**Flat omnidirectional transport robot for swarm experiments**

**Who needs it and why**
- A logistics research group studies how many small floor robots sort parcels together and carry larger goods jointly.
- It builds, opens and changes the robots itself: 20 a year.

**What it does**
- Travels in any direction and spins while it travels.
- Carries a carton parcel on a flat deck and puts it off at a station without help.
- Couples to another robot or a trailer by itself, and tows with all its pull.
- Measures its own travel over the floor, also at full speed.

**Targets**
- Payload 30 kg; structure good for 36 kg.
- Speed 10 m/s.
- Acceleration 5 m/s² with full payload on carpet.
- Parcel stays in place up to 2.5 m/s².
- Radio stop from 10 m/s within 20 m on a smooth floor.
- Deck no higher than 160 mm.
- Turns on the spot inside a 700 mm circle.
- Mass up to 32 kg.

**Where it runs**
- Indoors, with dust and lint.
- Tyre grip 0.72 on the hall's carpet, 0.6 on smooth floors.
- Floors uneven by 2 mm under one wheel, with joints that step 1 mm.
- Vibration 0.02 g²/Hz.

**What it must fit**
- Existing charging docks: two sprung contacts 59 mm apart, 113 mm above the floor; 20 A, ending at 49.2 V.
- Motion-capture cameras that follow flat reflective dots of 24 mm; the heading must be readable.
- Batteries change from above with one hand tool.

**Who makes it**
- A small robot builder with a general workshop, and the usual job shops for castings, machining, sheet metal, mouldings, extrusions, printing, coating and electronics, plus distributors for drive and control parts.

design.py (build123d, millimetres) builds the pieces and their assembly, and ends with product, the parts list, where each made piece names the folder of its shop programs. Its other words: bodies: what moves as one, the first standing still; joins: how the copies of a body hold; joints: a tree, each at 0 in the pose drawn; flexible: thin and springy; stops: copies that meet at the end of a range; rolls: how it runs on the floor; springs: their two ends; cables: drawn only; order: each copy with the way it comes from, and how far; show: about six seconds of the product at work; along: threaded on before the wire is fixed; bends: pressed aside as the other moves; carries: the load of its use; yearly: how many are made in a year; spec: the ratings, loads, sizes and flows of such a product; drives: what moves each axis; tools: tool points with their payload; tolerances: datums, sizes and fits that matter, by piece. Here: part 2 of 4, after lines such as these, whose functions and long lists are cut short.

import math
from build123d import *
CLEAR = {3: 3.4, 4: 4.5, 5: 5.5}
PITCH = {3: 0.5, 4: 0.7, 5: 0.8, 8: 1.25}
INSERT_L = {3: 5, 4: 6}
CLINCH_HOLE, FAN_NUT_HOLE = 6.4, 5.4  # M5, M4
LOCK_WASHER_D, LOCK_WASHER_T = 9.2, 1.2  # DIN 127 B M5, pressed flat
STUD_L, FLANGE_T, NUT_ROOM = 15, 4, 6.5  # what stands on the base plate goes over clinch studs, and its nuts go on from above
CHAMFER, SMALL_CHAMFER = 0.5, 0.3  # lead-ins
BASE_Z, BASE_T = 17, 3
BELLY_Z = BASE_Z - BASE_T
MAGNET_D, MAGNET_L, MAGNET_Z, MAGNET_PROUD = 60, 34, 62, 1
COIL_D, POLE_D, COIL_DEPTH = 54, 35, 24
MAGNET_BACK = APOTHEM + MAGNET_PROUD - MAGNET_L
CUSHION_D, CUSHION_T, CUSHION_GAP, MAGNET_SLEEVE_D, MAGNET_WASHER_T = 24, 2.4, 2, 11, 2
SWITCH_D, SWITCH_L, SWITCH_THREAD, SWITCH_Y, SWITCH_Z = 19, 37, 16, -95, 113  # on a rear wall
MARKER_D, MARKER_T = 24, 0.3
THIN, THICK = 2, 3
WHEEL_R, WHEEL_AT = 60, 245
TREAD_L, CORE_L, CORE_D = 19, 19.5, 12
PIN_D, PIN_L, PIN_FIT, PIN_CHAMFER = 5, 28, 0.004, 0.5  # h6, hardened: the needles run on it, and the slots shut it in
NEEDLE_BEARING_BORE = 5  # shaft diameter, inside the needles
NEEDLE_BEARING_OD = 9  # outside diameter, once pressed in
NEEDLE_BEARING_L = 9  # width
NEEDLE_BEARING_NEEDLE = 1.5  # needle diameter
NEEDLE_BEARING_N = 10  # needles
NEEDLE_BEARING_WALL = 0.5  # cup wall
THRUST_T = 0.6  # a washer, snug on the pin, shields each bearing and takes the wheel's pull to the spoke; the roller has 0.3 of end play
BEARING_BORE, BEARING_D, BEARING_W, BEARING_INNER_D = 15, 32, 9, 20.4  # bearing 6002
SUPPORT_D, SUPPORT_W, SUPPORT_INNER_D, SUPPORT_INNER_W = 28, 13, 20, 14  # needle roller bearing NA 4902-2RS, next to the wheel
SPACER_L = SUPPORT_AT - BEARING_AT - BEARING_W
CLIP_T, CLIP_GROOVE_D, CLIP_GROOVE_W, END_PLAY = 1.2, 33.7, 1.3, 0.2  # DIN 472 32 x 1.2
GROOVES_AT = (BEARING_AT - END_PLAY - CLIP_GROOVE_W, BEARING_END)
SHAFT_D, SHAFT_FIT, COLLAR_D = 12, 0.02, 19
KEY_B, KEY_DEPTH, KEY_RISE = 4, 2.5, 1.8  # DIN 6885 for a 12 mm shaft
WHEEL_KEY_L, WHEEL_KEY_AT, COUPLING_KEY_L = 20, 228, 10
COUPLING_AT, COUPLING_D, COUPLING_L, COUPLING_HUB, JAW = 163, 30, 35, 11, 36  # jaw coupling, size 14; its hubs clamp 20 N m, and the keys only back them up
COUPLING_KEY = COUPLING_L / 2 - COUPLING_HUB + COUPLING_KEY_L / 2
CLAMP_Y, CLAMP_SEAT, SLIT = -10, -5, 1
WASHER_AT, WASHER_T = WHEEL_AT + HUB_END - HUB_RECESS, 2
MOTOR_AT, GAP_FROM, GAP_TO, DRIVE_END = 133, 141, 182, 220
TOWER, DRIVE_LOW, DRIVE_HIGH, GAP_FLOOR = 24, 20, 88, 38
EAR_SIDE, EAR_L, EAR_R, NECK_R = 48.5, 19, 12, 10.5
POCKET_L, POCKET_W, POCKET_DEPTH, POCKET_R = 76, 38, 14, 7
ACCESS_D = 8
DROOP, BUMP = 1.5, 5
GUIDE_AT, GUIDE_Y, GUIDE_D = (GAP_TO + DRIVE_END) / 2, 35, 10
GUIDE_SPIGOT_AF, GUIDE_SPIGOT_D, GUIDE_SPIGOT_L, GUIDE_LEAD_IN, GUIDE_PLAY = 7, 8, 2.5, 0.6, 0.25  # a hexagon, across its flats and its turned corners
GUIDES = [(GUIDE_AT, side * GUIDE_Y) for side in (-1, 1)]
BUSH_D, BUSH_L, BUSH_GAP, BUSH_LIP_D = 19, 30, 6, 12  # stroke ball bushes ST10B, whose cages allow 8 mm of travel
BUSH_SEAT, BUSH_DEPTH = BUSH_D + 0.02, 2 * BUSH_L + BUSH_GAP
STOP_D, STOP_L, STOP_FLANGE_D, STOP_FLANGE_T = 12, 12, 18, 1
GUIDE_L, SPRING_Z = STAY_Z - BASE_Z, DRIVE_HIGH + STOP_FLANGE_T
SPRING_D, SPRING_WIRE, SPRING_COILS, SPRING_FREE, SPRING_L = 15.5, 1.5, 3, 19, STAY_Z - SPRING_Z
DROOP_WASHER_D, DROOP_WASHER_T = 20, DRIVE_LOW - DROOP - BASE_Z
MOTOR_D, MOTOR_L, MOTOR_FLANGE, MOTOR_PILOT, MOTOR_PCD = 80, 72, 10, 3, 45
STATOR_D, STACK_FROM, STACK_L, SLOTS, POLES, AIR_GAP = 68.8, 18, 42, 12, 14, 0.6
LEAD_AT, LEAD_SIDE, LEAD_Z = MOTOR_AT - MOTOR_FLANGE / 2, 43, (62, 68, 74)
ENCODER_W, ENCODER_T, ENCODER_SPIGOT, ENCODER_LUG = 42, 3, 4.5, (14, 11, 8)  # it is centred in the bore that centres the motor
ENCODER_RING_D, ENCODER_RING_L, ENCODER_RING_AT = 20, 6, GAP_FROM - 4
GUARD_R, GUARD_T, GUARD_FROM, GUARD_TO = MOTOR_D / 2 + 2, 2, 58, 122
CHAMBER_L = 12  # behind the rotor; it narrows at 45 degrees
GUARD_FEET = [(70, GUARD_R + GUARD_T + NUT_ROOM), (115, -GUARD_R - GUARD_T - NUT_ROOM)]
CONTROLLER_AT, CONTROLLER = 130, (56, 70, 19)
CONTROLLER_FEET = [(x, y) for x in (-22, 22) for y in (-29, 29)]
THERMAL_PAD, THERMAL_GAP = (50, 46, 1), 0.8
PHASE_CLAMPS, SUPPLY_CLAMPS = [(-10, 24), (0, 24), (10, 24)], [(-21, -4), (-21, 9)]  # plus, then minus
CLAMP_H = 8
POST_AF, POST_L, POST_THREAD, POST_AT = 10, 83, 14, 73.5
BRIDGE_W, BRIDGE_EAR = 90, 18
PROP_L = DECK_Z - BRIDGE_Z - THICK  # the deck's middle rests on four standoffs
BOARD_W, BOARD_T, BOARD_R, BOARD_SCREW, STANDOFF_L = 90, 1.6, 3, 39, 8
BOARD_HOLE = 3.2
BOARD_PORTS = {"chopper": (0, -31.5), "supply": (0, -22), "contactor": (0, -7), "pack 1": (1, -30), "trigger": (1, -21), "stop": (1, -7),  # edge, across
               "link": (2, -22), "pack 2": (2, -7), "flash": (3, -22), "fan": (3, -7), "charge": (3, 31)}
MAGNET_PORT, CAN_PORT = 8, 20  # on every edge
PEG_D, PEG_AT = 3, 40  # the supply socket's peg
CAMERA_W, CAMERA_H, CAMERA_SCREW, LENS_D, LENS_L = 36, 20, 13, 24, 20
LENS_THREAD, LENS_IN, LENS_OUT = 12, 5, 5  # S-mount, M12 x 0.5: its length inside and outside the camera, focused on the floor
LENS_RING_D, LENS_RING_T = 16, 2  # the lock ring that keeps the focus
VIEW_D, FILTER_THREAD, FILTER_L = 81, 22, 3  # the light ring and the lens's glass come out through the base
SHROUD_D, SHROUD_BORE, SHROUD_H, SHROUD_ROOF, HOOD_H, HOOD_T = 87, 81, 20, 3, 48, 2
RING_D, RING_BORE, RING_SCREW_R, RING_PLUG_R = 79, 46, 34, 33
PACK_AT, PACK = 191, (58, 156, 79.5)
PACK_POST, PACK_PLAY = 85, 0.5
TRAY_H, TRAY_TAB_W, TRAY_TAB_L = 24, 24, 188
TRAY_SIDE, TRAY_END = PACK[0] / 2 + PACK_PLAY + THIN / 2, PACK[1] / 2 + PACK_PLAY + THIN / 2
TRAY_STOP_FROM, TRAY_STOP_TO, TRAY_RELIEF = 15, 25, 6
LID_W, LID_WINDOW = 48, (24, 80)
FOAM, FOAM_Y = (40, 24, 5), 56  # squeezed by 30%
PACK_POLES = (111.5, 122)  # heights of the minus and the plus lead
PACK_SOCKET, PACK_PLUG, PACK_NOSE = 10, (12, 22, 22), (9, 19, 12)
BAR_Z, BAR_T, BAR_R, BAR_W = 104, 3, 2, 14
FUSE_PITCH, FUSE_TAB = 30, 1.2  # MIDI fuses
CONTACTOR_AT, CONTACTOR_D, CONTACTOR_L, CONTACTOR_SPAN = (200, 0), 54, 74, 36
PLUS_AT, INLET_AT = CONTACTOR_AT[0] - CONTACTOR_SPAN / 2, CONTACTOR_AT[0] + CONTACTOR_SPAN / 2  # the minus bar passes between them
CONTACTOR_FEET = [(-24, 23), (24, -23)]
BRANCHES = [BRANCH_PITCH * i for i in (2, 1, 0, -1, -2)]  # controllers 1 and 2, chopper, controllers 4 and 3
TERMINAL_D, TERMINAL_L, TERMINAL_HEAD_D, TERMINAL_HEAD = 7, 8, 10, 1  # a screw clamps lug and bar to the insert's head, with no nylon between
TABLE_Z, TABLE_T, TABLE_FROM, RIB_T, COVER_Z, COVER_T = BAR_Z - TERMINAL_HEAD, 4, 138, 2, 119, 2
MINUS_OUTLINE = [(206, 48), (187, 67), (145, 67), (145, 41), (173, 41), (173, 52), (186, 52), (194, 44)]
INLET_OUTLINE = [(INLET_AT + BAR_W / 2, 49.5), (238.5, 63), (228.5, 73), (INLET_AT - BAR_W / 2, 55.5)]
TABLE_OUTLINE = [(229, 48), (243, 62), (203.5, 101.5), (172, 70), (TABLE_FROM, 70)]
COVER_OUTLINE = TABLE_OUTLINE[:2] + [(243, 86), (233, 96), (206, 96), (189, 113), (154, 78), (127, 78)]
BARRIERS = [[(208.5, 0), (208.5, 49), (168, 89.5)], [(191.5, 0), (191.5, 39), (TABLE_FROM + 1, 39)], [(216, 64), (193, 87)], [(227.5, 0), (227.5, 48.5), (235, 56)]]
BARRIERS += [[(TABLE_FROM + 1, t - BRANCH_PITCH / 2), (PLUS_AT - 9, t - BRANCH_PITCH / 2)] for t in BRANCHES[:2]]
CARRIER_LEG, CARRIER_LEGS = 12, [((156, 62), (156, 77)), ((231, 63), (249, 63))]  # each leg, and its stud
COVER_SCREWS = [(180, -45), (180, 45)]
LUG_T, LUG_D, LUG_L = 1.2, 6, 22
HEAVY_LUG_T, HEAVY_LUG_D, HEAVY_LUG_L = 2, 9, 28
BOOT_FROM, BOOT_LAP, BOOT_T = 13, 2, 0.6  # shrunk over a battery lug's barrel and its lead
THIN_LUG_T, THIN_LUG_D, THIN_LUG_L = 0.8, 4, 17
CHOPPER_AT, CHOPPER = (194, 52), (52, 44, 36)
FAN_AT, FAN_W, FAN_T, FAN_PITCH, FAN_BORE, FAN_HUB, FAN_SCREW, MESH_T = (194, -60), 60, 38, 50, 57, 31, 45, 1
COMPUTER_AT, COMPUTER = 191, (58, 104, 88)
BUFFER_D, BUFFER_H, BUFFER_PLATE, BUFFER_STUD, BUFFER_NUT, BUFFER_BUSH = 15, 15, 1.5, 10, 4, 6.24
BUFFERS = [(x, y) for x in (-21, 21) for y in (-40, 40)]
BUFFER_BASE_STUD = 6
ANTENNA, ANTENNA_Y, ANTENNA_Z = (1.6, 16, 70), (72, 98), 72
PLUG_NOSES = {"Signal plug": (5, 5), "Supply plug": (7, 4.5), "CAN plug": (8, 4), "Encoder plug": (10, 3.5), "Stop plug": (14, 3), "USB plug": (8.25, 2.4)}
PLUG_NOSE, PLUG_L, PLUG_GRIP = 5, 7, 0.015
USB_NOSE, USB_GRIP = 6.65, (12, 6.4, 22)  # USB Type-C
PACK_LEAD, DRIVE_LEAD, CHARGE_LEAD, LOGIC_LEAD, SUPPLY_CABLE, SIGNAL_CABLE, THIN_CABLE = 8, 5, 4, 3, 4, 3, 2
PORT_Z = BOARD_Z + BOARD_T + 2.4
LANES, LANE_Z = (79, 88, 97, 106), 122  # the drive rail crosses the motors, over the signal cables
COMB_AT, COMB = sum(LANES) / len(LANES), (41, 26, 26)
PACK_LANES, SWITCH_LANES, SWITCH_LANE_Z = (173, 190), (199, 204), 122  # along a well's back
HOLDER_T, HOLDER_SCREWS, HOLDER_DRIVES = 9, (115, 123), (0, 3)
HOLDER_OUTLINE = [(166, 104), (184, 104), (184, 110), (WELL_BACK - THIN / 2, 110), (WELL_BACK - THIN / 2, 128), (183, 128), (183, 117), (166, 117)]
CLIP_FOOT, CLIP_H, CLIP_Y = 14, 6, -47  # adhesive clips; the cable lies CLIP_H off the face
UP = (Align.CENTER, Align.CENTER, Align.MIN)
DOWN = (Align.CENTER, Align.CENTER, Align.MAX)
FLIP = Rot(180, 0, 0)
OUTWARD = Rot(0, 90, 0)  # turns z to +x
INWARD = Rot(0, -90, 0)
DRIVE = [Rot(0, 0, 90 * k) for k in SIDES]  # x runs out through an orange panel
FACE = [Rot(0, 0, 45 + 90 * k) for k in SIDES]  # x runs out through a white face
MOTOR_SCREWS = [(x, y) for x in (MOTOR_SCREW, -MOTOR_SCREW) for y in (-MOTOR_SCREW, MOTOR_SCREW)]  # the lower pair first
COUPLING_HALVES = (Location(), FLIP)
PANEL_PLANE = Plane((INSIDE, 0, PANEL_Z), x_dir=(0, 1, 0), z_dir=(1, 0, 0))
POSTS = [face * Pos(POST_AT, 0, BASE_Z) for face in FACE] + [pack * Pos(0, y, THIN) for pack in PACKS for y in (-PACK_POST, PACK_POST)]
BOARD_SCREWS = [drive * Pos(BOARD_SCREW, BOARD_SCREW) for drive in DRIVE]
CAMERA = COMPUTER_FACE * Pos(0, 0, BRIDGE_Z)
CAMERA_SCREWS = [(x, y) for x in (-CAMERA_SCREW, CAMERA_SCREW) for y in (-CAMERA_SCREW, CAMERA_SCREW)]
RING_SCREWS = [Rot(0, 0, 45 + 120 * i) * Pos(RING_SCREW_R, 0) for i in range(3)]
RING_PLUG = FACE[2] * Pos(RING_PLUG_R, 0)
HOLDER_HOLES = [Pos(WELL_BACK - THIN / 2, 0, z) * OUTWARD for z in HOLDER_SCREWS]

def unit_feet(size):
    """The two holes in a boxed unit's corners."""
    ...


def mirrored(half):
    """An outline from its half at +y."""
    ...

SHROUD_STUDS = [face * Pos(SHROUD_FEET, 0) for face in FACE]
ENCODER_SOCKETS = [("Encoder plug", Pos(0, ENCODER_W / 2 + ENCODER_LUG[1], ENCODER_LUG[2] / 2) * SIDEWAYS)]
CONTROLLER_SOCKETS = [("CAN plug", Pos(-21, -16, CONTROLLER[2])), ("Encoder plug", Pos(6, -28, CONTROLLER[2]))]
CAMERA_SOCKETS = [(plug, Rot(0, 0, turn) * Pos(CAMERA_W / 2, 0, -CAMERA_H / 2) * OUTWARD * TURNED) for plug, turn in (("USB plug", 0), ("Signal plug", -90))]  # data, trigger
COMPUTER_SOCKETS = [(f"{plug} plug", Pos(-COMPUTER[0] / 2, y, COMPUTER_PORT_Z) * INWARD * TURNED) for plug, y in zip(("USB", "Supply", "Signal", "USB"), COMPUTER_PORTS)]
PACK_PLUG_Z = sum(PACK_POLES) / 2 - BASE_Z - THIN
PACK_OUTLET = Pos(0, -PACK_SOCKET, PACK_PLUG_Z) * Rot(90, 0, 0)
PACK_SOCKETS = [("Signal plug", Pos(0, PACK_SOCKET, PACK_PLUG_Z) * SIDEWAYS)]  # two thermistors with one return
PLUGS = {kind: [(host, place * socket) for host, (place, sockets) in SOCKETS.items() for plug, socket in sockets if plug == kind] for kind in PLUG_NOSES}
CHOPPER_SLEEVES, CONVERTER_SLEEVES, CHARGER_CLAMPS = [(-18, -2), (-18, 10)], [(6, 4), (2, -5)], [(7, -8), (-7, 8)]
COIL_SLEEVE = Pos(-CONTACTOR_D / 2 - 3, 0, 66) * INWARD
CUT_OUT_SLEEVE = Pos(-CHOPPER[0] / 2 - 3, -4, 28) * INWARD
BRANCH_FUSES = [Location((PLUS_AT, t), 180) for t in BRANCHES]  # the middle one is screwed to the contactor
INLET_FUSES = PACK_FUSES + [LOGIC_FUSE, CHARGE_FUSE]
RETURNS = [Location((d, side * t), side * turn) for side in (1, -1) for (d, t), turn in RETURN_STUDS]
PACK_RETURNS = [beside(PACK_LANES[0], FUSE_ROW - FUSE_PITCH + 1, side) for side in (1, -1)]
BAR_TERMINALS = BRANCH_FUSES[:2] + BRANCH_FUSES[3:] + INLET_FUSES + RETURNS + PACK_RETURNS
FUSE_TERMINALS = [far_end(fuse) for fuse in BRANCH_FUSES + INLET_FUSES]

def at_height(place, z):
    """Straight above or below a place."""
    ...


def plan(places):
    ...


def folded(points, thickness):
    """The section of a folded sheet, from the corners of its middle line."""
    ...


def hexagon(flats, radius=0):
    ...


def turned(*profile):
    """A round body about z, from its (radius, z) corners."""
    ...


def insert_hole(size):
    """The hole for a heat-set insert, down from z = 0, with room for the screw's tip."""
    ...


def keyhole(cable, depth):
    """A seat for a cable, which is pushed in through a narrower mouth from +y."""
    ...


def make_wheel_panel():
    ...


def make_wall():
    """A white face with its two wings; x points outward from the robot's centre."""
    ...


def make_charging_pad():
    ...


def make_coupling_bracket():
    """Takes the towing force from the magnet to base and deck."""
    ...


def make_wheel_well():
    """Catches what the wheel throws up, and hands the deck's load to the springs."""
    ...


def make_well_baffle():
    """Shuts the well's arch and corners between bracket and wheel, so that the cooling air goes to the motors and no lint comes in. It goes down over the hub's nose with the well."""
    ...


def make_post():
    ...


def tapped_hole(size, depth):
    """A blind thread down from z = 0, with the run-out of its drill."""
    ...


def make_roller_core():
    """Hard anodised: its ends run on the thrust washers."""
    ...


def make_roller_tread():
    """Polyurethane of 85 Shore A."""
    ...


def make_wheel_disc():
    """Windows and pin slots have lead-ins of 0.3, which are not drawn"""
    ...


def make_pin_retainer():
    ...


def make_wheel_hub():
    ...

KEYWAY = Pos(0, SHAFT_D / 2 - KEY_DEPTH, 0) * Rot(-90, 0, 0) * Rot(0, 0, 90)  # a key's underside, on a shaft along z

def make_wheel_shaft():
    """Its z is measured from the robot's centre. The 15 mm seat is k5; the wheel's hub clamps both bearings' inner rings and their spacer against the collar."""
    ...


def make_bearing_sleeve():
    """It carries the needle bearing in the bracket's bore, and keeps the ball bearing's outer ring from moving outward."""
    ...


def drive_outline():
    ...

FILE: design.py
def make_drive_bracket():
    """One bore, H7, takes the ball bearing, the needle bearing's sleeve, the encoder's spigot and the motor's pilot."""
    axle = Pos(0, 0, WHEEL_R) * OUTWARD
    with BuildPart() as bracket:
        extrude(Pos(0, 0, DRIVE_LOW) * drive_outline(), amount=DRIVE_HIGH - DRIVE_LOW, dir=(0, 0, 1))
        with Locations((GAP_FROM, 0, GAP_FLOOR)):  # room for the coupling
            Box(GAP_TO - GAP_FROM, 2 * EAR_SIDE, WHEEL_R, align=(Align.MIN, Align.CENTER, Align.MIN), mode=Mode.SUBTRACT)
        with BuildSketch(Plane.XY.offset(DRIVE_LOW)):
            with Locations(((MOTOR_AT + DRIVE_END) / 2, 0)):
                RectangleRounded(POCKET_L, POCKET_W, POCKET_R)
        extrude(amount=POCKET_DEPTH, mode=Mode.SUBTRACT)
        seat, lip = BUSH_SEAT / 2, BUSH_LIP_D / 2
        with Locations(*[(u, v, DRIVE_HIGH) for u, v in GUIDES]):  # seats for the ball bushes, G7
            add(turned((0, 0), (seat + CHAMFER, 0), (seat, -CHAMFER), (seat, -BUSH_DEPTH), (lip, -BUSH_DEPTH), (lip, -DRIVE_HIGH), (0, -DRIVE_HIGH)), mode=Mode.SUBTRACT)
        with Locations((GUIDE_AT, 0, DRIVE_HIGH)):
            Cylinder(2, DRIVE_HIGH - WHEEL_R, align=DOWN, mode=Mode.SUBTRACT)  # M4, for the buffer
        bore = BEARING_D / 2
        add(axle * turned((0, MOTOR_AT), (bore + CHAMFER, MOTOR_AT), (bore, MOTOR_AT + CHAMFER), (bore, DRIVE_END - CHAMFER), (bore + CHAMFER, DRIVE_END), (0, DRIVE_END)), mode=Mode.SUBTRACT)
        with Locations(*[axle * Pos(0, 0, u) for u in GROOVES_AT]):
            Cylinder(CLIP_GROOVE_D / 2, CLIP_GROOVE_W, align=UP, mode=Mode.SUBTRACT)
        with Locations(*[axle * Pos(x, y, GAP_FROM) for x, y in MOTOR_SCREWS]):
            Cylinder(CLEAR[4] / 2, GAP_FROM - MOTOR_AT, align=DOWN, mode=Mode.SUBTRACT)
            Cylinder(ACCESS_D / 2, DRIVE_END - GAP_FROM, align=UP, mode=Mode.SUBTRACT)  # the motor's screws and their driver go through here
    return bracket.part


def make_guide_post():
    """From shaft stock, which is sold hardened and ground to h6. Its hexagon sits in the base plate, and keeps it from turning while both its screws are driven."""
    with BuildPart() as post:
        Cylinder(GUIDE_D / 2, GUIDE_L, align=UP)
        chamfer(post.edges().filter_by(GeomType.CIRCLE), SMALL_CHAMFER)
        Cylinder(GUIDE_SPIGOT_D / 2, GUIDE_SPIGOT_L, align=DOWN)
        chamfer(post.edges().group_by(Axis.Z)[0], GUIDE_LEAD_IN)
        with BuildSketch():
            Circle(GUIDE_D / 2)
            add(hexagon(GUIDE_SPIGOT_AF), mode=Mode.SUBTRACT)
        extrude(amount=-GUIDE_SPIGOT_L, mode=Mode.SUBTRACT)
        with Locations(Pos(0, 0, GUIDE_L), Pos(0, 0, -GUIDE_SPIGOT_L) * FLIP):
            add(tapped_hole(5, POST_THREAD), mode=Mode.SUBTRACT)
    return post.part


def make_wheel_spring():
    """6.3 N/mm, squeezed by 3 mm."""
    with BuildPart() as spring:
        Cylinder(SPRING_D / 2, SPRING_L, align=UP)
        Hole(SPRING_D / 2 - SPRING_WIRE)
    return spring.part


def stud_feet(feet):
    """Flat feet for clinch studs, each from its root to its stud."""
    with BuildPart() as part:
        with BuildSketch():
            for root, stud in feet:
                SlotCenterPoint((Vector(root) + Vector(stud)) / 2, stud, 2 * NUT_ROOM - 1)
            with Locations(*[stud for root, stud in feet]):
                Circle(CLEAR[4] / 2, mode=Mode.SUBTRACT)
        extrude(amount=FLANGE_T)
    return part.part


def tunnel(radius):
    with BuildSketch() as section:
        with Locations((0, WHEEL_R + BUMP)):
            Circle(radius)
            Rectangle(2 * radius, WHEEL_R + BUMP - BASE_Z, align=(Align.CENTER, Align.MAX))
    return section.sketch


def make_motor_guard():
    """Keeps the cables off the rotor, and is the way out for the body's air: in at the motor's flange, along the can and through the windings into the chamber behind the rotor,
    and down through the base plate. On top, two signal cables lie along its comb and the drive rail's leads across them."""
    outside, end = GUARD_R + GUARD_T, GUARD_FROM - CHAMBER_L
    skin = [(end, outside - CHAMBER_L), (GUARD_FROM, outside), (GUARD_TO, outside)]
    room = [(end + GUARD_T, GUARD_R - CHAMBER_L + GUARD_T / 2), (GUARD_FROM + GUARD_T / 2, GUARD_R), (GUARD_TO, GUARD_R)]
    skin, room = [[Plane.YZ.offset(u) * tunnel(radius) for u, radius in rows] for rows in (skin, room)]
    with BuildPart() as guard:
        loft(skin, ruled=True)
        add(Pos(0, 0, BASE_Z) * stud_feet([((u, math.copysign(GUARD_R, v)), (u, v)) for u, v in GUARD_FEET]))
        with BuildSketch(Plane.XY.offset(LANE_Z + 4)):
            with Locations((COMB_AT, 0)):
                RectangleRounded(COMB[0], COMB[1], 2)
        extrude(amount=-COMB[2])
        loft(room, ruled=True, mode=Mode.SUBTRACT)
        with BuildSketch(Plane.YZ.offset(COMB_AT)):
            for cable, y in ((SIGNAL_CABLE, MAGNET_PORT), (SUPPLY_CABLE, BOARD_PORTS["stop"][1])):
                add(Pos(y, PORT_Z) * keyhole(cable, COMB[2]))
        extrude(amount=COMB[0], both=True, mode=Mode.SUBTRACT)
        with BuildSketch(Plane.XZ):
            with Locations(*[(u, LANE_Z) for u in LANES]):
                add(keyhole(DRIVE_LEAD, COMB[2]))
        extrude(amount=COMB[1], both=True, mode=Mode.SUBTRACT)
    return guard.part


def make_lead_holder():
    """On a well: it takes the weight of a pack's leads off their plugs, and holds the main switch's leads."""
    with BuildPart() as holder:
        with BuildSketch(Plane.XZ) as outline:
            Polygon(*HOLDER_OUTLINE, align=None)
            fillet(outline.vertices(), 1)
            with Locations(*zip(PACK_LANES, PACK_POLES)):
                add(keyhole(PACK_LEAD, PACK_LEAD), mode=Mode.SUBTRACT)
            with Locations(*[(u, SWITCH_LANE_Z) for u in SWITCH_LANES]):
                add(keyhole(LOGIC_LEAD, PACK_LEAD), mode=Mode.SUBTRACT)
        extrude(amount=HOLDER_T / 2, both=True)
        with Locations(*HOLDER_HOLES):
            add(insert_hole(3), mode=Mode.SUBTRACT)
    return holder.part


# ---------------------------------------------------------------- made pieces: camera, boards and power
def make_camera_bridge():
    with BuildPart() as bridge:
        with BuildSketch() as outline:
            Rectangle(BRIDGE_W, BRIDGE_W)
            for turn in (45, -45):
                SlotCenterToCenter(2 * POST_AT, BRIDGE_EAR, rotation=turn)
            with Locations(*plan(POSTS[:4])):
                Circle(CLEAR[5] / 2, mode=Mode.SUBTRACT)
            with Locations(*plan([CAMERA * Pos(*at) for at in CAMERA_SCREWS])):
                Circle(CLEAR[3] / 2, mode=Mode.SUBTRACT)
            with Locations(*plan(BOARD_SCREWS)):
                Circle(1.5, mode=Mode.SUBTRACT)  # M3
        extrude(amount=THICK)
    return bridge.part


def make_camera_shroud():
    """Shuts stray light out. The light ring lies below the hood and shines through no pane, so the lens sees no glare."""
    roof, neck, bore = SHROUD_H - SHROUD_ROOF, LENS_D / 2 + 1, RING_BORE / 2
    with BuildPart() as shroud:
        add(turned((0, 0), (SHROUD_D / 2, 0), (SHROUD_D / 2, SHROUD_H), (bore + HOOD_T, SHROUD_H), (neck + HOOD_T, HOOD_H), (0, HOOD_H)))
        add(stud_feet(list(zip(plan([face * Pos(SHROUD_BORE / 2, 0) for face in FACE]), plan(SHROUD_STUDS)))))
        with Locations(*[at_height(screw, roof) for screw in RING_SCREWS]):
            Cylinder(4.5, 9, align=UP)
            add(FLIP * insert_hole(3), mode=Mode.SUBTRACT)
        add(turned((0, 0), (SHROUD_BORE / 2, 0), (SHROUD_BORE / 2, roof), (bore, roof), (bore, SHROUD_H), (neck, HOOD_H), (0, HOOD_H)), mode=Mode.SUBTRACT)
        with Locations(RING_PLUG * Pos(0, 0, roof)):
            Box(10, 10, SHROUD_ROOF, align=UP, mode=Mode.SUBTRACT)  # the light ring's socket
    return shroud.part


def make_light_ring():
    """It hangs upside down, so its y is the robot's -y."""
    with BuildPart() as ring:
        with BuildSketch():
            Circle(RING_D / 2)
            Circle(RING_BORE / 2, mode=Mode.SUBTRACT)
            with Locations(*plan([FLIP * screw for screw in RING_SCREWS])):
                Circle(BOARD_HOLE / 2, mode=Mode.SUBTRACT)
        extrude(amount=BOARD_T)
    return ring.part


def make_control_board():
    with BuildPart() as board:
        with BuildSketch():
            RectangleRounded(BOARD_W, BOARD_W, BOARD_R)
            with Locations(*plan(BOARD_SCREWS)):
                Circle(BOARD_HOLE / 2, mode=Mode.SUBTRACT)
            with Locations((PEG_AT, BOARD_PORTS["supply"][1])):
                Circle(PEG_D / 2, mode=Mode.SUBTRACT)
        extrude(amount=BOARD_T)
    return board.part


def channel(half):
    return folded([(-half, TRAY_H), (-half, THIN / 2), (half, THIN / 2), (half, TRAY_H)], THIN)


def make_battery_tray():
    with BuildPart() as tray:
        extrude(Plane.XZ * channel(TRAY_SIDE), amount=TRAY_END - TRAY_RELIEF, both=True)
        for x in (-TRAY_STOP_TO, TRAY_STOP_FROM):  # end stops
            extrude(Plane.YZ.offset(x) * channel(TRAY_END), amount=TRAY_STOP_TO - TRAY_STOP_FROM, dir=(1, 0, 0))
        with BuildSketch():
            RectangleRounded(TRAY_TAB_W, TRAY_TAB_L, 4)
            with Locations((0, -PACK_POST), (0, PACK_POST)):
                Circle(CLEAR[5] / 2, mode=Mode.SUBTRACT)
        extrude(amount=THIN)
    return tray.part


def make_battery_lid():
    with BuildPart() as lid:
        with BuildSketch():
            RectangleRounded(LID_W, 2 * FOAM_Y + FOAM[1] + 6, 4)
            SlotCenterToCenter(2 * PACK_POST, 16, rotation=90)
            RectangleRounded(*LID_WINDOW, 4, mode=Mode.SUBTRACT)
            with Locations((0, -PACK_POST), (0, PACK_POST)):
                Circle(CLEAR[5] / 2, mode=Mode.SUBTRACT)
        extrude(amount=THICK)
    return lid.part


def make_battery_foam():
    with BuildPart() as foam:
        with BuildSketch():
            RectangleRounded(FOAM[0], FOAM[1], 2)
        extrude(amount=FOAM[2])
    return foam.part


def rounded_outline(half):
    with BuildSketch() as outline:
        Polygon(*mirrored(half), align=None)
        fillet(outline.vertices(), 2)
    return outline.sketch


def make_power_carrier():
    """An insulating table for the bus bars and fuses. Its barriers part the poles, keep the lugs from turning and carry the cover."""
    legs, studs = [mirrored(list(half)) for half in zip(*CARRIER_LEGS)]
    terminals = [at_height(place, TABLE_Z) for place in BAR_TERMINALS] + [at_height(place, TABLE_Z + BAR_T) for place in FUSE_TERMINALS]
    with BuildPart() as carrier:
        extrude(Pos(0, 0, TABLE_Z) * rounded_outline(TABLE_OUTLINE), amount=TABLE_T, dir=(0, 0, -1))
        with Locations(*[(x, y, BASE_Z) for x, y in legs]):
            Cylinder(CARRIER_LEG / 2, TABLE_Z - BASE_Z, align=UP)
        add(Pos(0, 0, BASE_Z) * stud_feet(list(zip(legs, studs))))
        with BuildSketch(Plane.XY.offset(TABLE_Z)):
            for line in BARRIERS + [[(x, -y) for x, y in line] for line in BARRIERS]:
                for start, end in zip(line, line[1:]):
                    SlotCenterPoint((Vector(start) + Vector(end)) / 2, end, RIB_T)
            with Locations(*COVER_SCREWS):
                Circle(5.5)
        extrude(amount=COVER_Z - TABLE_Z)
        with Locations(*[(x, y, COVER_Z) for x, y in COVER_SCREWS]):
            add(insert_hole(4), mode=Mode.SUBTRACT)
        with Locations(*terminals):
            Cylinder(TERMINAL_D - 0.8, TERMINAL_L + 3.5, align=DOWN)
        with Locations(*terminals):
            Cylinder(TERMINAL_D / 2, TERMINAL_L + 1.5, align=DOWN, mode=Mode.SUBTRACT)
        with Locations((PLUS_AT, 0, TABLE_Z), (INLET_AT, 0, TABLE_Z)):
            Cylinder(BAR_W / 2 + 0.5, TABLE_T, align=DOWN, mode=Mode.SUBTRACT)  # for the contactor's terminals
    return carrier.part


def make_power_cover():
    """It reaches past the barrel of every lug, and stays on when the deck is off and the packs are changed."""
    with BuildPart() as cover:
        with BuildSketch():
            add(rounded_outline(COVER_OUTLINE))
            with Locations(*COVER_SCREWS):
                Circle(CLEAR[4] / 2, mode=Mode.SUBTRACT)
        extrude(amount=COVER_T, dir=(0, 0, 1))
    return cover.part


def bus_bar(corners, studs):
    with BuildPart() as bar:
        with BuildSketch() as outline:
            Polygon(*corners, align=None)
            fillet(outline.vertices(), BAR_R)
            with Locations(*studs):
                Circle(CLEAR[5] / 2, mode=Mode.SUBTRACT)
        extrude(amount=BAR_T, dir=(0, 0, 1))
    return bar.part


def make_minus_bar():
    return bus_bar(mirrored(MINUS_OUTLINE), plan(RETURNS + PACK_RETURNS))


def make_plus_bar():
    return bus_bar(mirrored([(PLUS_AT + side * BAR_W / 2, BRANCHES[0] + BAR_W / 2) for side in (1, -1)]), plan(BRANCH_FUSES))


def make_inlet_bar():
    return bus_bar(mirrored(INLET_OUTLINE), plan(INLET_FUSES) + [(INLET_AT, 0)])


# ---------------------------------------------------------------- bought: fasteners
HEX_KEY = {3: 2, 4: 2.5, 5: 3, 8: 5}


def screw(size, length, head, key):
    """The head is given by its (radius, z) corners, from the top down; the shank points to -z."""
    with BuildPart() as part:
        add(turned((0, head[0][1]), *head, (size / 2, min(head[-1][1], 0)), (size / 2, 0.12 * size - length), (0.38 * size, -length), (0, -length)))
        with BuildSketch(Plane.XY.offset(head[0][1])):
            RegularPolygon(key / 2, 6, major_radius=False)
        extrude(amount=-0.4 * size, mode=Mode.SUBTRACT)
    return part.part


def button_screw(size, length):
    """ISO 7380"""
    radius, high = {3: 2.85, 4: 3.8, 5: 4.75, 8: 7}[size], 0.55 * size
    return screw(size, length, [(0.45 * radius, high), (0.9 * radius, 0.45 * high), (radius, 0.15 * high), (radius, 0)], HEX_KEY[size])


def cap_screw(length):
    """ISO 4762 M4"""
    return screw(4, length, [(3.15, 4), (3.5, 3.6), (3.5, 0)], 3)


def make_panel_screw():
    """ISO 10642 M3 x 10"""
    return screw(3, 10, [(3.36, 0), (1.51, -1.85)], HEX_KEY[3])


def stud(size, length):
    """A clinch stud; its head lies flush in the sheet, on z = 0."""
    return turned((0, 0), (size / 2, 0), (size / 2, length - 0.12 * size), (0.38 * size, length), (0, length))


def lock_nut(size):
    """ISO 10511"""
    flats, body, high = {4: (7, 3.2, 5), 5: (8, 4.7, 6.2)}[size]
    with BuildPart() as nut:
        extrude(hexagon(flats), amount=body)
        with Locations((0, 0, body)):
            Cone(0.47 * flats, 0.4 * flats, high - body, align=UP)
        Hole(size / 2)
    return nut.part


def sleeve(outside, bore, start, end):
    return turned((bore / 2, start), (outside / 2, start), (outside / 2, end), (bore / 2, end))


def insert(size):
    return sleeve(size + 1, size, -INSERT_L[size], 0)


def make_terminal_insert():
    """Its head stands on z = 0."""
    body, head = TERMINAL_D / 2, TERMINAL_HEAD_D / 2
    return turned((2.5, -TERMINAL_L), (body, -TERMINAL_L), (body, 0), (head, 0), (head, TERMINAL_HEAD), (2.5, TERMINAL_HEAD))


def make_lock_washer():
    with BuildPart() as washer:
        add(sleeve(LOCK_WASHER_D, 5.1, 0, LOCK_WASHER_T))
        with Locations(Pos(LOCK_WASHER_D / 2, 0, LOCK_WASHER_T / 2) * Rot(30, 0, 0)):
            Box(LOCK_WASHER_D / 2, 0.3, 4 * LOCK_WASHER_T, mode=Mode.SUBTRACT)  # the split
    return washer.part


def make_cable_clip():
    """The cable runs along y."""
    with BuildPart() as clip:
        Box(CLIP_FOOT, CLIP_FOOT, 1.5, align=UP)
        with BuildSketch(Plane.XZ):
            with Locations((0, CLIP_H)):
                Circle(SUPPLY_CABLE / 2 + 1.5)
                Rectangle(SUPPLY_CABLE, CLIP_H - 1, align=(Align.CENTER, Align.MAX))
                add(keyhole(SUPPLY_CABLE, CLIP_H), mode=Mode.SUBTRACT)
        extrude(amount=4, both=True)
    return clip.part


def clinch(size, hole, body):
    """A clinch nut; its body stands on z = 0."""
    return turned((size / 2, -0.9), (hole / 2, -0.9), (hole / 2, 0), (body / 2, 0), (body / 2, 2), (size / 2, 2))


def standoff(size, length, flats, stud, depth):
    undercut = 1.5 * PITCH[size]
    with BuildPart() as part:
        Cylinder(0.59 * flats, length, align=UP)
        chamfer(part.edges().filter_by(GeomType.CIRCLE), 0.08 * flats)
        with BuildSketch():
            RegularPolygon(flats / 2, 6, major_radius=False, rotation=30)
        extrude(amount=length, mode=Mode.INTERSECT)
        with Locations((0, 0, length)):
            Cylinder(size / 2, depth, align=DOWN, mode=Mode.SUBTRACT)
        Cylinder(size / 2 - 0.65 * PITCH[size], undercut, align=DOWN)
        with Locations((0, 0, -undercut)):
            Cylinder(size / 2, stud - undercut, align=DOWN)
        chamfer(part.edges().group_by(Axis.Z)[0], 0.6 * PITCH[size])
    return part.part


def make_wheel_key():
    with BuildPart() as key:
        with BuildSketch():
            SlotOverall(WHEEL_KEY_L, KEY_B)
        extrude(amount=KEY_B)
    return key.part


def make_ball_bush():
    with BuildPart() as bush:
        Cylinder(BUSH_D / 2, BUSH_L, align=UP)
        chamfer(bush.edges().filter_by(GeomType.CIRCLE), 0.4)
        with Locations((0, 0, BUSH_L / 2)):  # oil groove
            add(sleeve(BUSH_D + 1, BUSH_D - 1, -0.75, 0.75), mode=Mode.SUBTRACT)
        with Locations((0, 0, 0), (0, 0, BUSH_L)):  # the rings that stop the cage lie below the ends
            Cylinder(0.4 * BUSH_D, 1.2, mode=Mode.SUBTRACT)
        Hole(GUIDE_D / 2 + 0.02)
    return bush.part


def make_stop_bush():
    """Its flange seats the spring, and its end is the hard stop."""
    bore, tube, flange = GUIDE_D / 2 + 0.05, STOP_D / 2, STOP_FLANGE_D / 2
    return turned((bore, 0), (flange, 0), (flange, STOP_FLANGE_T), (tube, STOP_FLANGE_T), (tube, STOP_L), (bore, STOP_L))


def make_roller_pin():
    radius = (PIN_D - PIN_FIT) / 2
    return turned((0, 0), (radius - PIN_CHAMFER, 0), (radius, PIN_CHAMFER), (radius, PIN_L - PIN_CHAMFER), (radius - PIN_CHAMFER, PIN_L), (0, PIN_L))


def make_circlip():
    outer, lug, wide, gap = CLIP_GROOVE_D / 2, 5.4, 3.2, 6.6
    with BuildPart() as ring:
        with BuildSketch():
            Circle(outer + wide)
            with Locations((0, -0.2 * wide)):
                Circle(outer - 0.8 * wide, mode=Mode.SUBTRACT)
            with Locations((0, -outer)):
                Rectangle(gap + 10, 2 * lug)
                Rectangle(gap, 4 * lug, mode=Mode.SUBTRACT)
            Circle(outer, mode=Mode.INTERSECT)
            with Locations((-5.6, -13.5), (5.6, -13.5)):
                Circle(1.2, mode=Mode.SUBTRACT)
        extrude(amount=CLIP_T)
    return ring.part


def outer_ring(outside, inner, width):
    """A bearing's outer ring with its balls or needles and its seals, which lie 0.3 below the faces."""
    rim, seal, bore = outside / 2, outside / 2 - 0.17 * (outside - inner), inner / 2 + 0.05
    return turned((bore, 0.3), (seal, 0.3), (seal, 0), (rim, 0), (rim, width), (seal, width), (seal, width - 0.3), (bore, width - 0.3))


def make_needle_bearing_cup():
    with BuildPart() as cup:
        Cylinder(NEEDLE_BEARING_OD / 2, NEEDLE_BEARING_L)
        fillet(cup.edges().filter_by(GeomType.CIRCLE), 0.8 * NEEDLE_BEARING_WALL)  # drawn and rolled over
        Cylinder(NEEDLE_BEARING_OD / 2 - NEEDLE_BEARING_WALL, NEEDLE_BEARING_L - 2 * NEEDLE_BEARING_WALL, mode=Mode.SUBTRACT)
        Cylinder(NEEDLE_BEARING_BORE / 2 + 0.2 * NEEDLE_BEARING_NEEDLE, NEEDLE_BEARING_L, mode=Mode.SUBTRACT)  # the lips keep the cage in
    return Pos(0, 0, NEEDLE_BEARING_L / 2) * cup.part


def make_needle_bearing_needles():
    middle, room = (NEEDLE_BEARING_BORE + NEEDLE_BEARING_NEEDLE) / 2, NEEDLE_BEARING_L - 2 * NEEDLE_BEARING_WALL
    with BuildPart() as needles:
        Cylinder(middle + 0.25 * NEEDLE_BEARING_NEEDLE, room - 0.2)  # the cage
        Cylinder(middle - 0.2 * NEEDLE_BEARING_NEEDLE, room, mode=Mode.SUBTRACT)
        with PolarLocations(middle, NEEDLE_BEARING_N):
            Cylinder(NEEDLE_BEARING_NEEDLE / 2 - 0.01, room - 0.4 * NEEDLE_BEARING_NEEDLE - 0.6)
    return Pos(0, 0, NEEDLE_BEARING_L / 2) * needles.part


# ---------------------------------------------------------------- bought: drive
def make_motor_stator():
    """The mounting face lies on z = 0, and the shaft points to +z."""
    with BuildPart() as stator:
        Cylinder(MOTOR_D / 2, MOTOR_FLANGE, align=DOWN)
        Cylinder(BEARING_D / 2 - 0.02, MOTOR_PILOT, align=UP)
        chamfer(stator.edges().group_by(Axis.Z)[-1], 0.5)
        with Locations((0, 0, -MOTOR_FLANGE)):
            with PolarLocations(MOTOR_D / 2, 6):
                Box(26, 16, MOTOR_FLANGE / 2, align=UP, mode=Mode.SUBTRACT)  # the cooling air comes in here
        Cylinder(14, STACK_FROM + STACK_L, align=DOWN)  # bearing tube
        with BuildSketch(Plane.XY.offset(-STACK_FROM)):
            Circle(STATOR_D / 2)
            with PolarLocations(STATOR_D / 2, SLOTS):
                Rectangle(28, 2.5, mode=Mode.SUBTRACT)  # between the coils
        extrude(amount=-STACK_L)
        with Locations((WHEEL_R - LEAD_Z[1], LEAD_SIDE, -MOTOR_FLANGE / 2)):
            Box(20, 12, 8, align=(Align.CENTER, Align.MAX, Align.CENTER))  # the three leads leave here
        Hole(SHAFT_D / 2 + 0.05)
        with Locations(*MOTOR_SCREWS):
            Cylinder(2, MOTOR_FLANGE, align=DOWN, mode=Mode.SUBTRACT)
    return stator.part


def make_motor_windings():
    with BuildPart() as windings:
        for z, way in ((-STACK_FROM, 1), (-STACK_FROM - STACK_L, -1)):
            with BuildSketch(Plane.XY.offset(z)):
                Circle(20)
                with PolarLocations(25, SLOTS, 180 / SLOTS):
                    Rectangle(14, 9)
                Circle(15, mode=Mode.SUBTRACT)
            extrude(amount=6 * way)
    return windings.part

def make_motor_rotor():
    magnets = STATOR_D / 2 + AIR_GAP
    with BuildPart() as rotor:
        add(turned((0, -MOTOR_L), (MOTOR_D / 2 - 2, -MOTOR_L), (MOTOR_D / 2, 2 - MOTOR_L), (MOTOR_D / 2, -MOTOR_FLANGE - 1),
                   (MOTOR_D / 2 - 2, -MOTOR_FLANGE - 1), (MOTOR_D / 2 - 2, 4 - MOTOR_L), (0, 4 - MOTOR_L)))
        with BuildSketch(Plane.XY.offset(-STACK_FROM)):
            Circle(MOTOR_D / 2 - 1)
            Circle(magnets, mode=Mode.SUBTRACT)
            with PolarLocations(magnets, POLES):
                Rectangle(5, 2, mode=Mode.SUBTRACT)
        extrude(amount=-STACK_L)
        with Locations((0, 0, -MOTOR_L)):
            with PolarLocations(24, 6):
                Cylinder(7, 4, align=UP, mode=Mode.SUBTRACT)  # cooling holes
        with Locations((0, 0, -MOTOR_L)):
            Cylinder(SHAFT_D / 2, MOTOR_L + COUPLING_AT - COUPLING_L / 2 + COUPLING_HUB - MOTOR_AT, align=UP)
        with Locations((0, 0, ENCODER_RING_AT - MOTOR_AT)):
            Cylinder(SHAFT_D / 2 + 1.5, 0.7, align=DOWN)  # the shaft's clip, which the encoder's ring stops on
        with BuildSketch(Pos(0, 0, COUPLING_AT - MOTOR_AT) * COUPLING_HALVES[1] * Pos(0, 0, COUPLING_KEY) * KEYWAY):
            SlotOverall(COUPLING_KEY_L + KEY_B, KEY_B)
        extrude(amount=KEY_B, mode=Mode.SUBTRACT)
    return rotor.part


def jaws(angles):
    """Sectors of the coupling's ring."""
    with BuildSketch() as sectors:
        for start, end in angles:
            Polygon((0, 0), *[(COUPLING_D * math.cos(math.radians(a)), COUPLING_D * math.sin(math.radians(a))) for a in (start, end)], align=None)
        Circle(COUPLING_D / 2, mode=Mode.INTERSECT)
        Circle(8, mode=Mode.SUBTRACT)
    return sectors.sketch


JAWS = [(90 + 120 * i - JAW / 2, 90 + 120 * i + JAW / 2) for i in range(3)]
SPIDER_HALF = COUPLING_L / 2 - COUPLING_HUB - 1
CLAMP_SCREW = Pos(CLAMP_SEAT, CLAMP_Y, COUPLING_L / 2 - COUPLING_HUB / 2) * INWARD


def make_coupling_hub():
    """The coupling's middle lies on z = 0."""
    with BuildPart() as hub:
        with Locations((0, 0, COUPLING_L / 2)):
            Cylinder(COUPLING_D / 2, COUPLING_HUB, align=DOWN)
        extrude(Pos(0, 0, SPIDER_HALF + 1) * jaws(JAWS), amount=2 * SPIDER_HALF + 1, dir=(0, 0, -1))
        Hole(SHAFT_D / 2)
        Box(KEY_B, SHAFT_D / 2 + KEY_RISE, COUPLING_L, align=(Align.CENTER, Align.MIN, Align.CENTER), mode=Mode.SUBTRACT)
        Box(SLIT, COUPLING_D, COUPLING_L, align=(Align.CENTER, Align.MAX, Align.CENTER), mode=Mode.SUBTRACT)
        with Locations(CLAMP_SCREW):
            Cylinder(3.7, COUPLING_D, align=UP, mode=Mode.SUBTRACT)
            Cylinder(CLEAR[4] / 2, -CLAMP_SEAT, align=DOWN, mode=Mode.SUBTRACT)
            Cylinder(2, COUPLING_D, align=DOWN, mode=Mode.SUBTRACT)
    return hub.part


def make_coupling_spider():
    with BuildPart() as spider:
        with BuildSketch():
            Circle(COUPLING_D / 2 - 0.2)
            Circle(5, mode=Mode.SUBTRACT)
            add(jaws(JAWS + [(-end, -start) for start, end in JAWS]), mode=Mode.SUBTRACT)
        extrude(amount=SPIDER_HALF, both=True)
    return spider.part


# ---------------------------------------------------------------- bought: electrics
def keyed_nose(wide, high, deep, grip=0):
    """Two cut corners let it in one way round only."""
    x, y, cut = wide / 2, high / 2, min(wide, high) / 3
    with BuildPart() as nose:
        with BuildSketch():
            Polygon((-x, -y), (x, -y), (x, y - cut), (x - cut, y), (cut - x, y), (-x, y - cut), align=None)
            if grip:
                offset(amount=grip, kind=Kind.INTERSECTION)
        extrude(amount=-deep)
    return nose.part


def plug_nose(kind, grip=0):
    wide, high = PLUG_NOSES[kind]
    if kind != "USB plug":
        return keyed_nose(wide, high, PLUG_NOSE, grip)
    with BuildPart() as nose:
        with BuildSketch():
            SlotOverall(wide + 2 * grip, high + 2 * grip)
        extrude(amount=-USB_NOSE)
    return nose.part


def plug_body(kind):
    return USB_GRIP if kind == "USB plug" else (PLUG_NOSES[kind][0] + 2, PLUG_NOSES[kind][1] + 2, PLUG_L)


def plug(kind):
    with BuildPart() as part:
        Box(*plug_body(kind), align=UP)
        add(plug_nose(kind, PLUG_GRIP))
    return part.part


def boxed_unit(size, feet, sockets=(), clamps=(), sleeves=()):
    """A case with a foot in a well at some corners, with sockets, and with screw clamps or sleeves for leads on top."""
    with BuildPart() as unit:
        with BuildSketch():
            RectangleRounded(size[0], size[1], 2)
        extrude(amount=size[2])
        for x, y in feet:
            with Locations((x + math.copysign(NUT_ROOM, x), y + math.copysign(NUT_ROOM, y), FLANGE_T)):
                Box(4 * NUT_ROOM, 4 * NUT_ROOM, size[2], align=UP, mode=Mode.SUBTRACT)
            with Locations((x, y)):
                Cylinder(CLEAR[4] / 2, FLANGE_T, align=UP, mode=Mode.SUBTRACT)
        for kind, socket in sockets:
            add(socket * plug_nose(kind), mode=Mode.SUBTRACT)
        for x, y in clamps:
            with Locations((x, y, size[2])):
                Box(9, 9, CLAMP_H, align=UP)
        for x, y in sleeves:
            with Locations((x, y, size[2])):
                Cylinder(3, CLAMP_H, align=UP)
    return unit.part


def make_encoder():
    """The motor's screws clamp its flange, which lies on z = 0."""
    with BuildPart() as encoder:
        Box(ENCODER_W, ENCODER_W, ENCODER_T, align=UP)
        fillet(encoder.edges().filter_by(Axis.Z), 3)
        Cylinder(BEARING_D / 2 - 0.02, ENCODER_SPIGOT, align=DOWN)
        chamfer(encoder.edges().group_by(Axis.Z)[0], CHAMFER)
        with Locations((0, ENCODER_W / 2)):
            Box(*ENCODER_LUG, align=(Align.CENTER, Align.MIN, Align.MIN))
        Hole(ENCODER_RING_D / 2 + 0.5)
        with Locations(*MOTOR_SCREWS):
            Hole(CLEAR[4] / 2)
        for kind, socket in ENCODER_SOCKETS:
            add(socket * plug_nose(kind), mode=Mode.SUBTRACT)
    return encoder.part


def make_motor_controller():
    with BuildPart() as controller:
        add(boxed_unit(CONTROLLER, CONTROLLER_FEET, CONTROLLER_SOCKETS, PHASE_CLAMPS + SUPPLY_CLAMPS))
        Box(THERMAL_PAD[0] + 1, THERMAL_PAD[1] + 1, THERMAL_GAP, align=UP, mode=Mode.SUBTRACT)
        with Locations((7, -2, CONTROLLER[2])):
            with GridLocations(6, 0, 7, 1):
                Box(2, 36, 5, align=UP)  # fins
    return controller.part


def block(size):
    with BuildPart() as part:
        Box(*size, align=UP)
    return part.part


def make_magnet_pot():
    """The back lies on z = 0."""
    with BuildPart() as pot:
        Cylinder(MAGNET_D / 2, MAGNET_L, align=UP)
        chamfer(pot.edges().group_by(Axis.Z)[-1], 0.5)
        add(make_magnet_coil(), mode=Mode.SUBTRACT)
        Cylinder(4, 12, align=UP, mode=Mode.SUBTRACT)
        with Locations(Pos(0, 1 - MAGNET_D / 2, CLIP_H - CUSHION_GAP) * Rot(90, 0, 0)):
            Cylinder(3, 4, align=UP)  # the lead's sleeve
    return pot.part


def make_magnet_coil():
    return sleeve(COIL_D, POLE_D, MAGNET_L - COIL_DEPTH, MAGNET_L)


def make_main_switch():
    """The bezel seats on z = 0."""
    radius = SWITCH_D / 2
    with BuildPart() as switch:
        add(turned((0, 1.5), (7, 1.5), (7, 0.5), (7.5, 0.5), (7.5, 2), (radius, 2), (11, 0.6), (11, 0), (radius, 0), (radius, -SWITCH_THREAD), (8.5, -SWITCH_THREAD), (8.5, 6 - SWITCH_L), (0, 6 - SWITCH_L)))
        with Locations((-4, 0, -SWITCH_L), (4, 0, -SWITCH_L)):
            Box(5, 5, 6, align=UP)
    return switch.part


def make_switch_nut():
    with BuildPart() as nut:
        with BuildSketch():
            RegularPolygon(11, 6, major_radius=False)
            Circle(SWITCH_D / 2, mode=Mode.SUBTRACT)
        extrude(amount=-3)
    return nut.part


def make_floor_camera():
    """It hangs from z = 0."""
    with BuildPart() as camera:
        Box(CAMERA_W, CAMERA_W, CAMERA_H, align=DOWN)
        fillet(camera.edges().filter_by(Axis.Z), 2)
        with Locations(*CAMERA_SCREWS):
            Cylinder(1.5, 5, align=DOWN, mode=Mode.SUBTRACT)
        with Locations((0, 0, -CAMERA_H)):
            Cylinder(LENS_THREAD / 2, 6, align=UP, mode=Mode.SUBTRACT)  # S-mount, M12 x 0.5
        for kind, socket in CAMERA_SOCKETS:
            add(socket * plug_nose(kind), mode=Mode.SUBTRACT)
    return camera.part


def make_lens():
    """It is focused by turning it in the camera, whose face lies on z = 0."""
    rim, neck = FILTER_THREAD / 2, LENS_THREAD / 2
    return turned((0, LENS_IN), (neck, LENS_IN), (neck, -LENS_OUT), (9, -LENS_OUT), (9, -8), (LENS_D / 2, -10), (LENS_D / 2, -LENS_L), (rim, -LENS_L), (rim, 3 - LENS_L), (0, 3 - LENS_L))


def make_lens_lock_ring():
    """It runs on the lens's thread, and is tightened against the camera's face, which lies on z = 0."""
    return sleeve(LENS_RING_D, LENS_THREAD, -LENS_RING_T, 0)


def make_lens_glass():
    """It screws into the lens's front, which lies on z = 0."""
    rim = FILTER_THREAD / 2
    return turned((0, 0), (rim - 1, 0), (rim - 1, 2), (rim, 2), (rim, 0), (LENS_D / 2, 0), (LENS_D / 2, -FILTER_L), (rim - 0.5, -FILTER_L), (rim - 0.5, -1.5), (0, -1.5))


def make_battery_pack():
    with BuildPart() as pack:
        Box(*PACK, align=UP)
        fillet(pack.edges(), 3)
        with Locations((0, 0, PACK[2])):
            Box(16, 2 * PACK_SOCKET, PACK_PLUG_Z + PACK_PLUG[1] / 2 + 1 - PACK[2], align=UP)
        add(PACK_OUTLET * keyed_nose(*PACK_NOSE), mode=Mode.SUBTRACT)
        for kind, socket in PACK_SOCKETS:
            add(socket * plug_nose(kind), mode=Mode.SUBTRACT)
    return pack.part


def make_battery_plug():
    """Both poles lie in one housing, as shrouded sockets; they are left out"""
    with BuildPart() as part:
        Box(*PACK_PLUG, align=UP)
        fillet(part.edges().filter_by(Axis.Z), 2)
        add(keyed_nose(*PACK_NOSE, PLUG_GRIP))
    return part.part


CONTACTOR_H = BAR_Z - BASE_Z
CONTACTOR_POLES = [(side * CONTACTOR_SPAN / 2, 0) for side in (-1, 1)]


def make_contactor():
    with BuildPart() as contactor:
        Cylinder(CONTACTOR_D / 2, CONTACTOR_L, align=UP)
        chamfer(contactor.edges().group_by(Axis.Z)[-1], 1)
        add(stud_feet([((0, 0), foot) for foot in CONTACTOR_FEET]))
        with Locations(*[(x, y, CONTACTOR_H) for x, y in CONTACTOR_POLES]):
            Cylinder(BAR_W / 2, CONTACTOR_H - CONTACTOR_L, align=DOWN)
            Cylinder(2.5, 11, align=DOWN, mode=Mode.SUBTRACT)
        with Locations(COIL_SLEEVE):
            Cylinder(3, 4, align=DOWN)
    return contactor.part


def make_fan_frame():
    """It draws air in at z = 0."""
    with BuildPart() as frame:
        with BuildSketch():
            RectangleRounded(FAN_W, FAN_W, 4)
            Circle(FAN_BORE / 2, mode=Mode.SUBTRACT)
            with GridLocations(FAN_PITCH, FAN_PITCH, 2, 2):
                Circle(CLEAR[4] / 2, mode=Mode.SUBTRACT)
        extrude(amount=FAN_T)
        with BuildSketch(Plane.XY.offset(FAN_T)):  # the motor's base, on its struts
            Circle(FAN_HUB / 2)
            with PolarLocations(FAN_BORE / 4, 3):
                Rectangle(FAN_BORE / 2 + 1, 3.5)
        extrude(amount=-3)
    return frame.part


def make_fan_rotor():
    with BuildPart() as rotor:
        with Locations((0, 0, 0.5)):
            Cylinder(FAN_HUB / 2, FAN_T - 3.9, align=UP)
        for i in range(7):
            with Locations(Rot(0, 0, 360 / 7 * i) * Pos(FAN_HUB / 2 + 4, 0, FAN_T / 2 - 1.5) * Rot(60, 0, 0)):
                Box(14, FAN_T - 12, 1)
    return rotor.part


def make_fan_mesh():
    with BuildPart() as mesh:
        with BuildSketch():
            RectangleRounded(FAN_W, FAN_W, 4)
            Circle(FAN_BORE / 2, mode=Mode.SUBTRACT)
            with GridLocations(6, 0, 9, 1):
                Rectangle(1, FAN_W)
            with GridLocations(FAN_PITCH, FAN_PITCH, 2, 2):
                Circle(CLEAR[4] / 2, mode=Mode.SUBTRACT)
        extrude(amount=MESH_T)
    return mesh.part


def make_fuse():
    """MIDI size; one hole lies on the origin."""
    with BuildPart() as fuse:
        with BuildSketch():
            with Locations((FUSE_PITCH / 2, 0)):
                RectangleRounded(FUSE_PITCH + 11, 12, 2)
            with Locations((0, 0), (FUSE_PITCH, 0)):
                Circle(CLEAR[5] / 2, mode=Mode.SUBTRACT)
        extrude(amount=FUSE_TAB)
        with Locations((FUSE_PITCH / 2, 0, -2)):
            Box(14, 12, 8, align=UP)
    return fuse.part


def lug(stud, palm, barrel, length):
    """A tube lug: the wire leaves along +x."""
    with BuildPart() as part:
        with BuildSketch():
            Circle(barrel / 4 + 3.25)
            Rectangle(12, 0.6 * barrel, align=(Align.MIN, Align.CENTER))
            Circle(stud / 2 + 0.15, mode=Mode.SUBTRACT)
        extrude(amount=palm)
        with Locations(Pos(10, 0, barrel / 2 + 0.1) * OUTWARD):
            Cylinder(barrel / 2, length - 10, align=UP)
    return part.part


def make_lug_boot():
    """In its lug's coordinates; its far end closes on the lead."""
    barrel, lead, outside, end = HEAVY_LUG_D / 2, PACK_LEAD / 2, HEAVY_LUG_D / 2 + BOOT_T, HEAVY_LUG_L + BOOT_LAP
    with BuildPart() as boot:
        with Locations(Pos(0, 0, barrel + 0.1) * OUTWARD):
            add(turned((barrel, BOOT_FROM), (outside, BOOT_FROM), (outside, HEAVY_LUG_L + BOOT_T), (lead + BOOT_T + 0.2, end), (lead + 0.2, end), (barrel, HEAVY_LUG_L)))
    return boot.part


def make_brake_chopper():
    with BuildPart() as chopper:
        add(boxed_unit(CHOPPER, unit_feet(CHOPPER), sleeves=CHOPPER_SLEEVES))
        with Locations((0, 0, CHOPPER[2])):
            with GridLocations(0, 6, 1, 7):
                Box(22, 2, 10, align=UP)  # the resistor's fins
        with Locations(CUT_OUT_SLEEVE):
            Cylinder(3, 4, align=DOWN)
    return chopper.part


def make_computer():
    with BuildPart() as computer:
        add(boxed_unit(COMPUTER, BUFFERS, COMPUTER_SOCKETS))
        with Locations(Pos(-COMPUTER[0] / 2, 0, 38) * OUTWARD):  # the fan, in its mouth
            Cylinder(28, 10, align=UP, mode=Mode.SUBTRACT)
            with Locations((0, 0, 2)):
                Cylinder(10, 8, align=UP)
                with PolarLocations(17, 7):
                    Box(18, 1.5, 8, align=UP)
        with Locations((COMPUTER[0] / 2, 0, 14)):
            with GridLocations(0, 8, 1, 8):
                Box(20, 4, COMPUTER[2], align=(Align.MAX, Align.CENTER, Align.MIN), mode=Mode.SUBTRACT)  # between the fins
    return computer.part


def make_buffer_stud():
    """The stud points to -z, and the tapped foot lies on top."""
    plate, tip = BUFFER_D / 2 - 0.3, 0.48
    return turned((0, BUFFER_PLATE), (plate, BUFFER_PLATE), (plate, 0), (2, 0), (2, tip - BUFFER_STUD), (2 - tip, -BUFFER_STUD), (0, -BUFFER_STUD))


def make_buffer_rubber():
    with BuildPart() as rubber:
        with Locations((0, 0, BUFFER_PLATE)):
            Cylinder(BUFFER_D / 2, BUFFER_H - 2 * BUFFER_PLATE, align=UP)
        with Locations((0, 0, BUFFER_H)):
            Cylinder(BUFFER_BUSH / 2 + 0.02, BUFFER_NUT + 1.02, align=DOWN, mode=Mode.SUBTRACT)
    return rubber.part


def make_buffer_foot():
    with BuildPart() as foot:
        with Locations((0, 0, BUFFER_H)):
            Cylinder(BUFFER_D / 2 - 0.3, BUFFER_PLATE, align=DOWN)
            Cylinder(BUFFER_BUSH / 2, BUFFER_NUT + 1, align=DOWN)
            Cylinder(2, BUFFER_NUT, align=DOWN, mode=Mode.SUBTRACT)
    return foot.part


def disc(diameter, thickness):
    return turned((0, 0), (diameter / 2, 0), (diameter / 2, thickness), (0, thickness))


def under(place):
    """A screw that comes up through the base plate."""
    return at_height(place, BELLY_Z) * FLIP


# ---------------------------------------------------------------- assembly
if __name__ == "__main__":
    m3, m4, m5, m8, short_m4, short_m5 = [button_screw(*size) for size in ((3, 6), (4, 10), (5, 12), (8, 20), (4, 8), (5, 10))]
    clamp_screw, long_screw, fan_screw, lock_washer = cap_screw(12), cap_screw(20), cap_screw(FAN_SCREW), make_lock_washer()
    insert_m3, insert_m4, terminal, clinch_nut, nut_m4, nut_m5 = insert(3), insert(4), make_terminal_insert(), clinch(5, CLINCH_HOLE, 8.7), lock_nut(4), lock_nut(5)
    stud_m4, stud_m5, short_stud, fan_nut = stud(4, STUD_L), stud(5, STUD_L), stud(4, BUFFER_BASE_STUD), clinch(4, FAN_NUT_HOLE, 7.9)
    cushion, magnet_sleeve = sleeve(CUSHION_D, MAGNET_SLEEVE_D, -CUSHION_T / 2, CUSHION_T / 2), sleeve(MAGNET_SLEEVE_D, 8.2, -THICK - 2 * CUSHION_GAP, 0)
    magnet_washer = sleeve(CUSHION_D, 8.4, 0, MAGNET_WASHER_T)
    wall, panel, panel_screw, well, bracket = make_wall(), make_wheel_panel(), make_panel_screw(), make_wheel_well(), make_coupling_bracket()
    pot, coil, contact, marker, post = make_magnet_pot(), make_magnet_coil(), make_charging_pad(), disc(MARKER_D, MARKER_T), make_post()
    core, tread, pin, thrust_washer = make_roller_core(), make_roller_tread(), make_roller_pin(), sleeve(CORE_D, PIN_D - PIN_FIT, -THRUST_T, 0)
    cup, needles = make_needle_bearing_cup(), make_needle_bearing_needles()
    wheel_disc, retainer, hub, shaft, washer = make_wheel_disc(), make_pin_retainer(), make_wheel_hub(), make_wheel_shaft(), sleeve(15, 5.3, 0, WASHER_T)
    bearing_outer, bearing_inner = outer_ring(BEARING_D, BEARING_INNER_D, BEARING_W), sleeve(BEARING_INNER_D, BEARING_BORE, 0, BEARING_W)
    support_outer, support_inner = outer_ring(SUPPORT_D, SUPPORT_INNER_D, SUPPORT_W), sleeve(SUPPORT_INNER_D, BEARING_BORE, 0, SUPPORT_INNER_W)
    bearing_sleeve, bearing_spacer = make_bearing_sleeve(), sleeve(COLLAR_D, BEARING_BORE + 0.1, 0, SPACER_L)
    drive_bracket, circlip, guide, spring, ball_bush, stop_bush = make_drive_bracket(), make_circlip(), make_guide_post(), make_wheel_spring(), make_ball_bush(), make_stop_bush()
    bush_spacer, droop_washer, bump_rubber = sleeve(BUSH_D - 0.2, 13, 0, BUSH_GAP), sleeve(DROOP_WASHER_D, GUIDE_D + 0.5, 0, DROOP_WASHER_T), disc(BUFFER_D, BUFFER_H - BUFFER_PLATE)
    wheel_key, coupling_key = make_wheel_key(), block((COUPLING_KEY_L, KEY_B, KEY_B))
    stator, windings, rotor, coupling_hub, spider = make_motor_stator(), make_motor_windings(), make_motor_rotor(), make_coupling_hub(), make_coupling_spider()
    guard, encoder, encoder_ring = make_motor_guard(), make_encoder(), sleeve(ENCODER_RING_D, SHAFT_D + 0.04, 0, ENCODER_RING_L)
    controller, thermal_pad = make_motor_controller(), block(THERMAL_PAD)
    prop, board_standoff = standoff(5, PROP_L, 8, 8, 10), standoff(3, STANDOFF_L, 5.5, 6, 6)
    tray, pack, lid, foam, pack_plug = make_battery_tray(), make_battery_pack(), make_battery_lid(), make_battery_foam(), make_battery_plug()
    fuse, plugs, antenna = make_fuse(), {kind: plug(kind) for kind in PLUGS}, block(ANTENNA)
    small_lug, heavy_lug, contact_lug = lug(5, LUG_T, LUG_D, LUG_L), lug(5, HEAVY_LUG_T, HEAVY_LUG_D, HEAVY_LUG_L), lug(4, LUG_T, LUG_D, LUG_L)
    thin_lug, boot, holder, clip, baffle = lug(5, THIN_LUG_T, THIN_LUG_D, THIN_LUG_L), make_lug_boot(), make_lead_holder(), make_cable_clip(), make_well_baffle()
    buffer_foot, buffer_rubber, buffer_stud = make_buffer_foot(), make_buffer_rubber(), make_buffer_stud()

    panels = [drive * PANEL_PLANE.location for drive in DRIVE]
    magnets = [face * Pos(MAGNET_BACK, 0, MAGNET_Z) * OUTWARD for face in FACE]
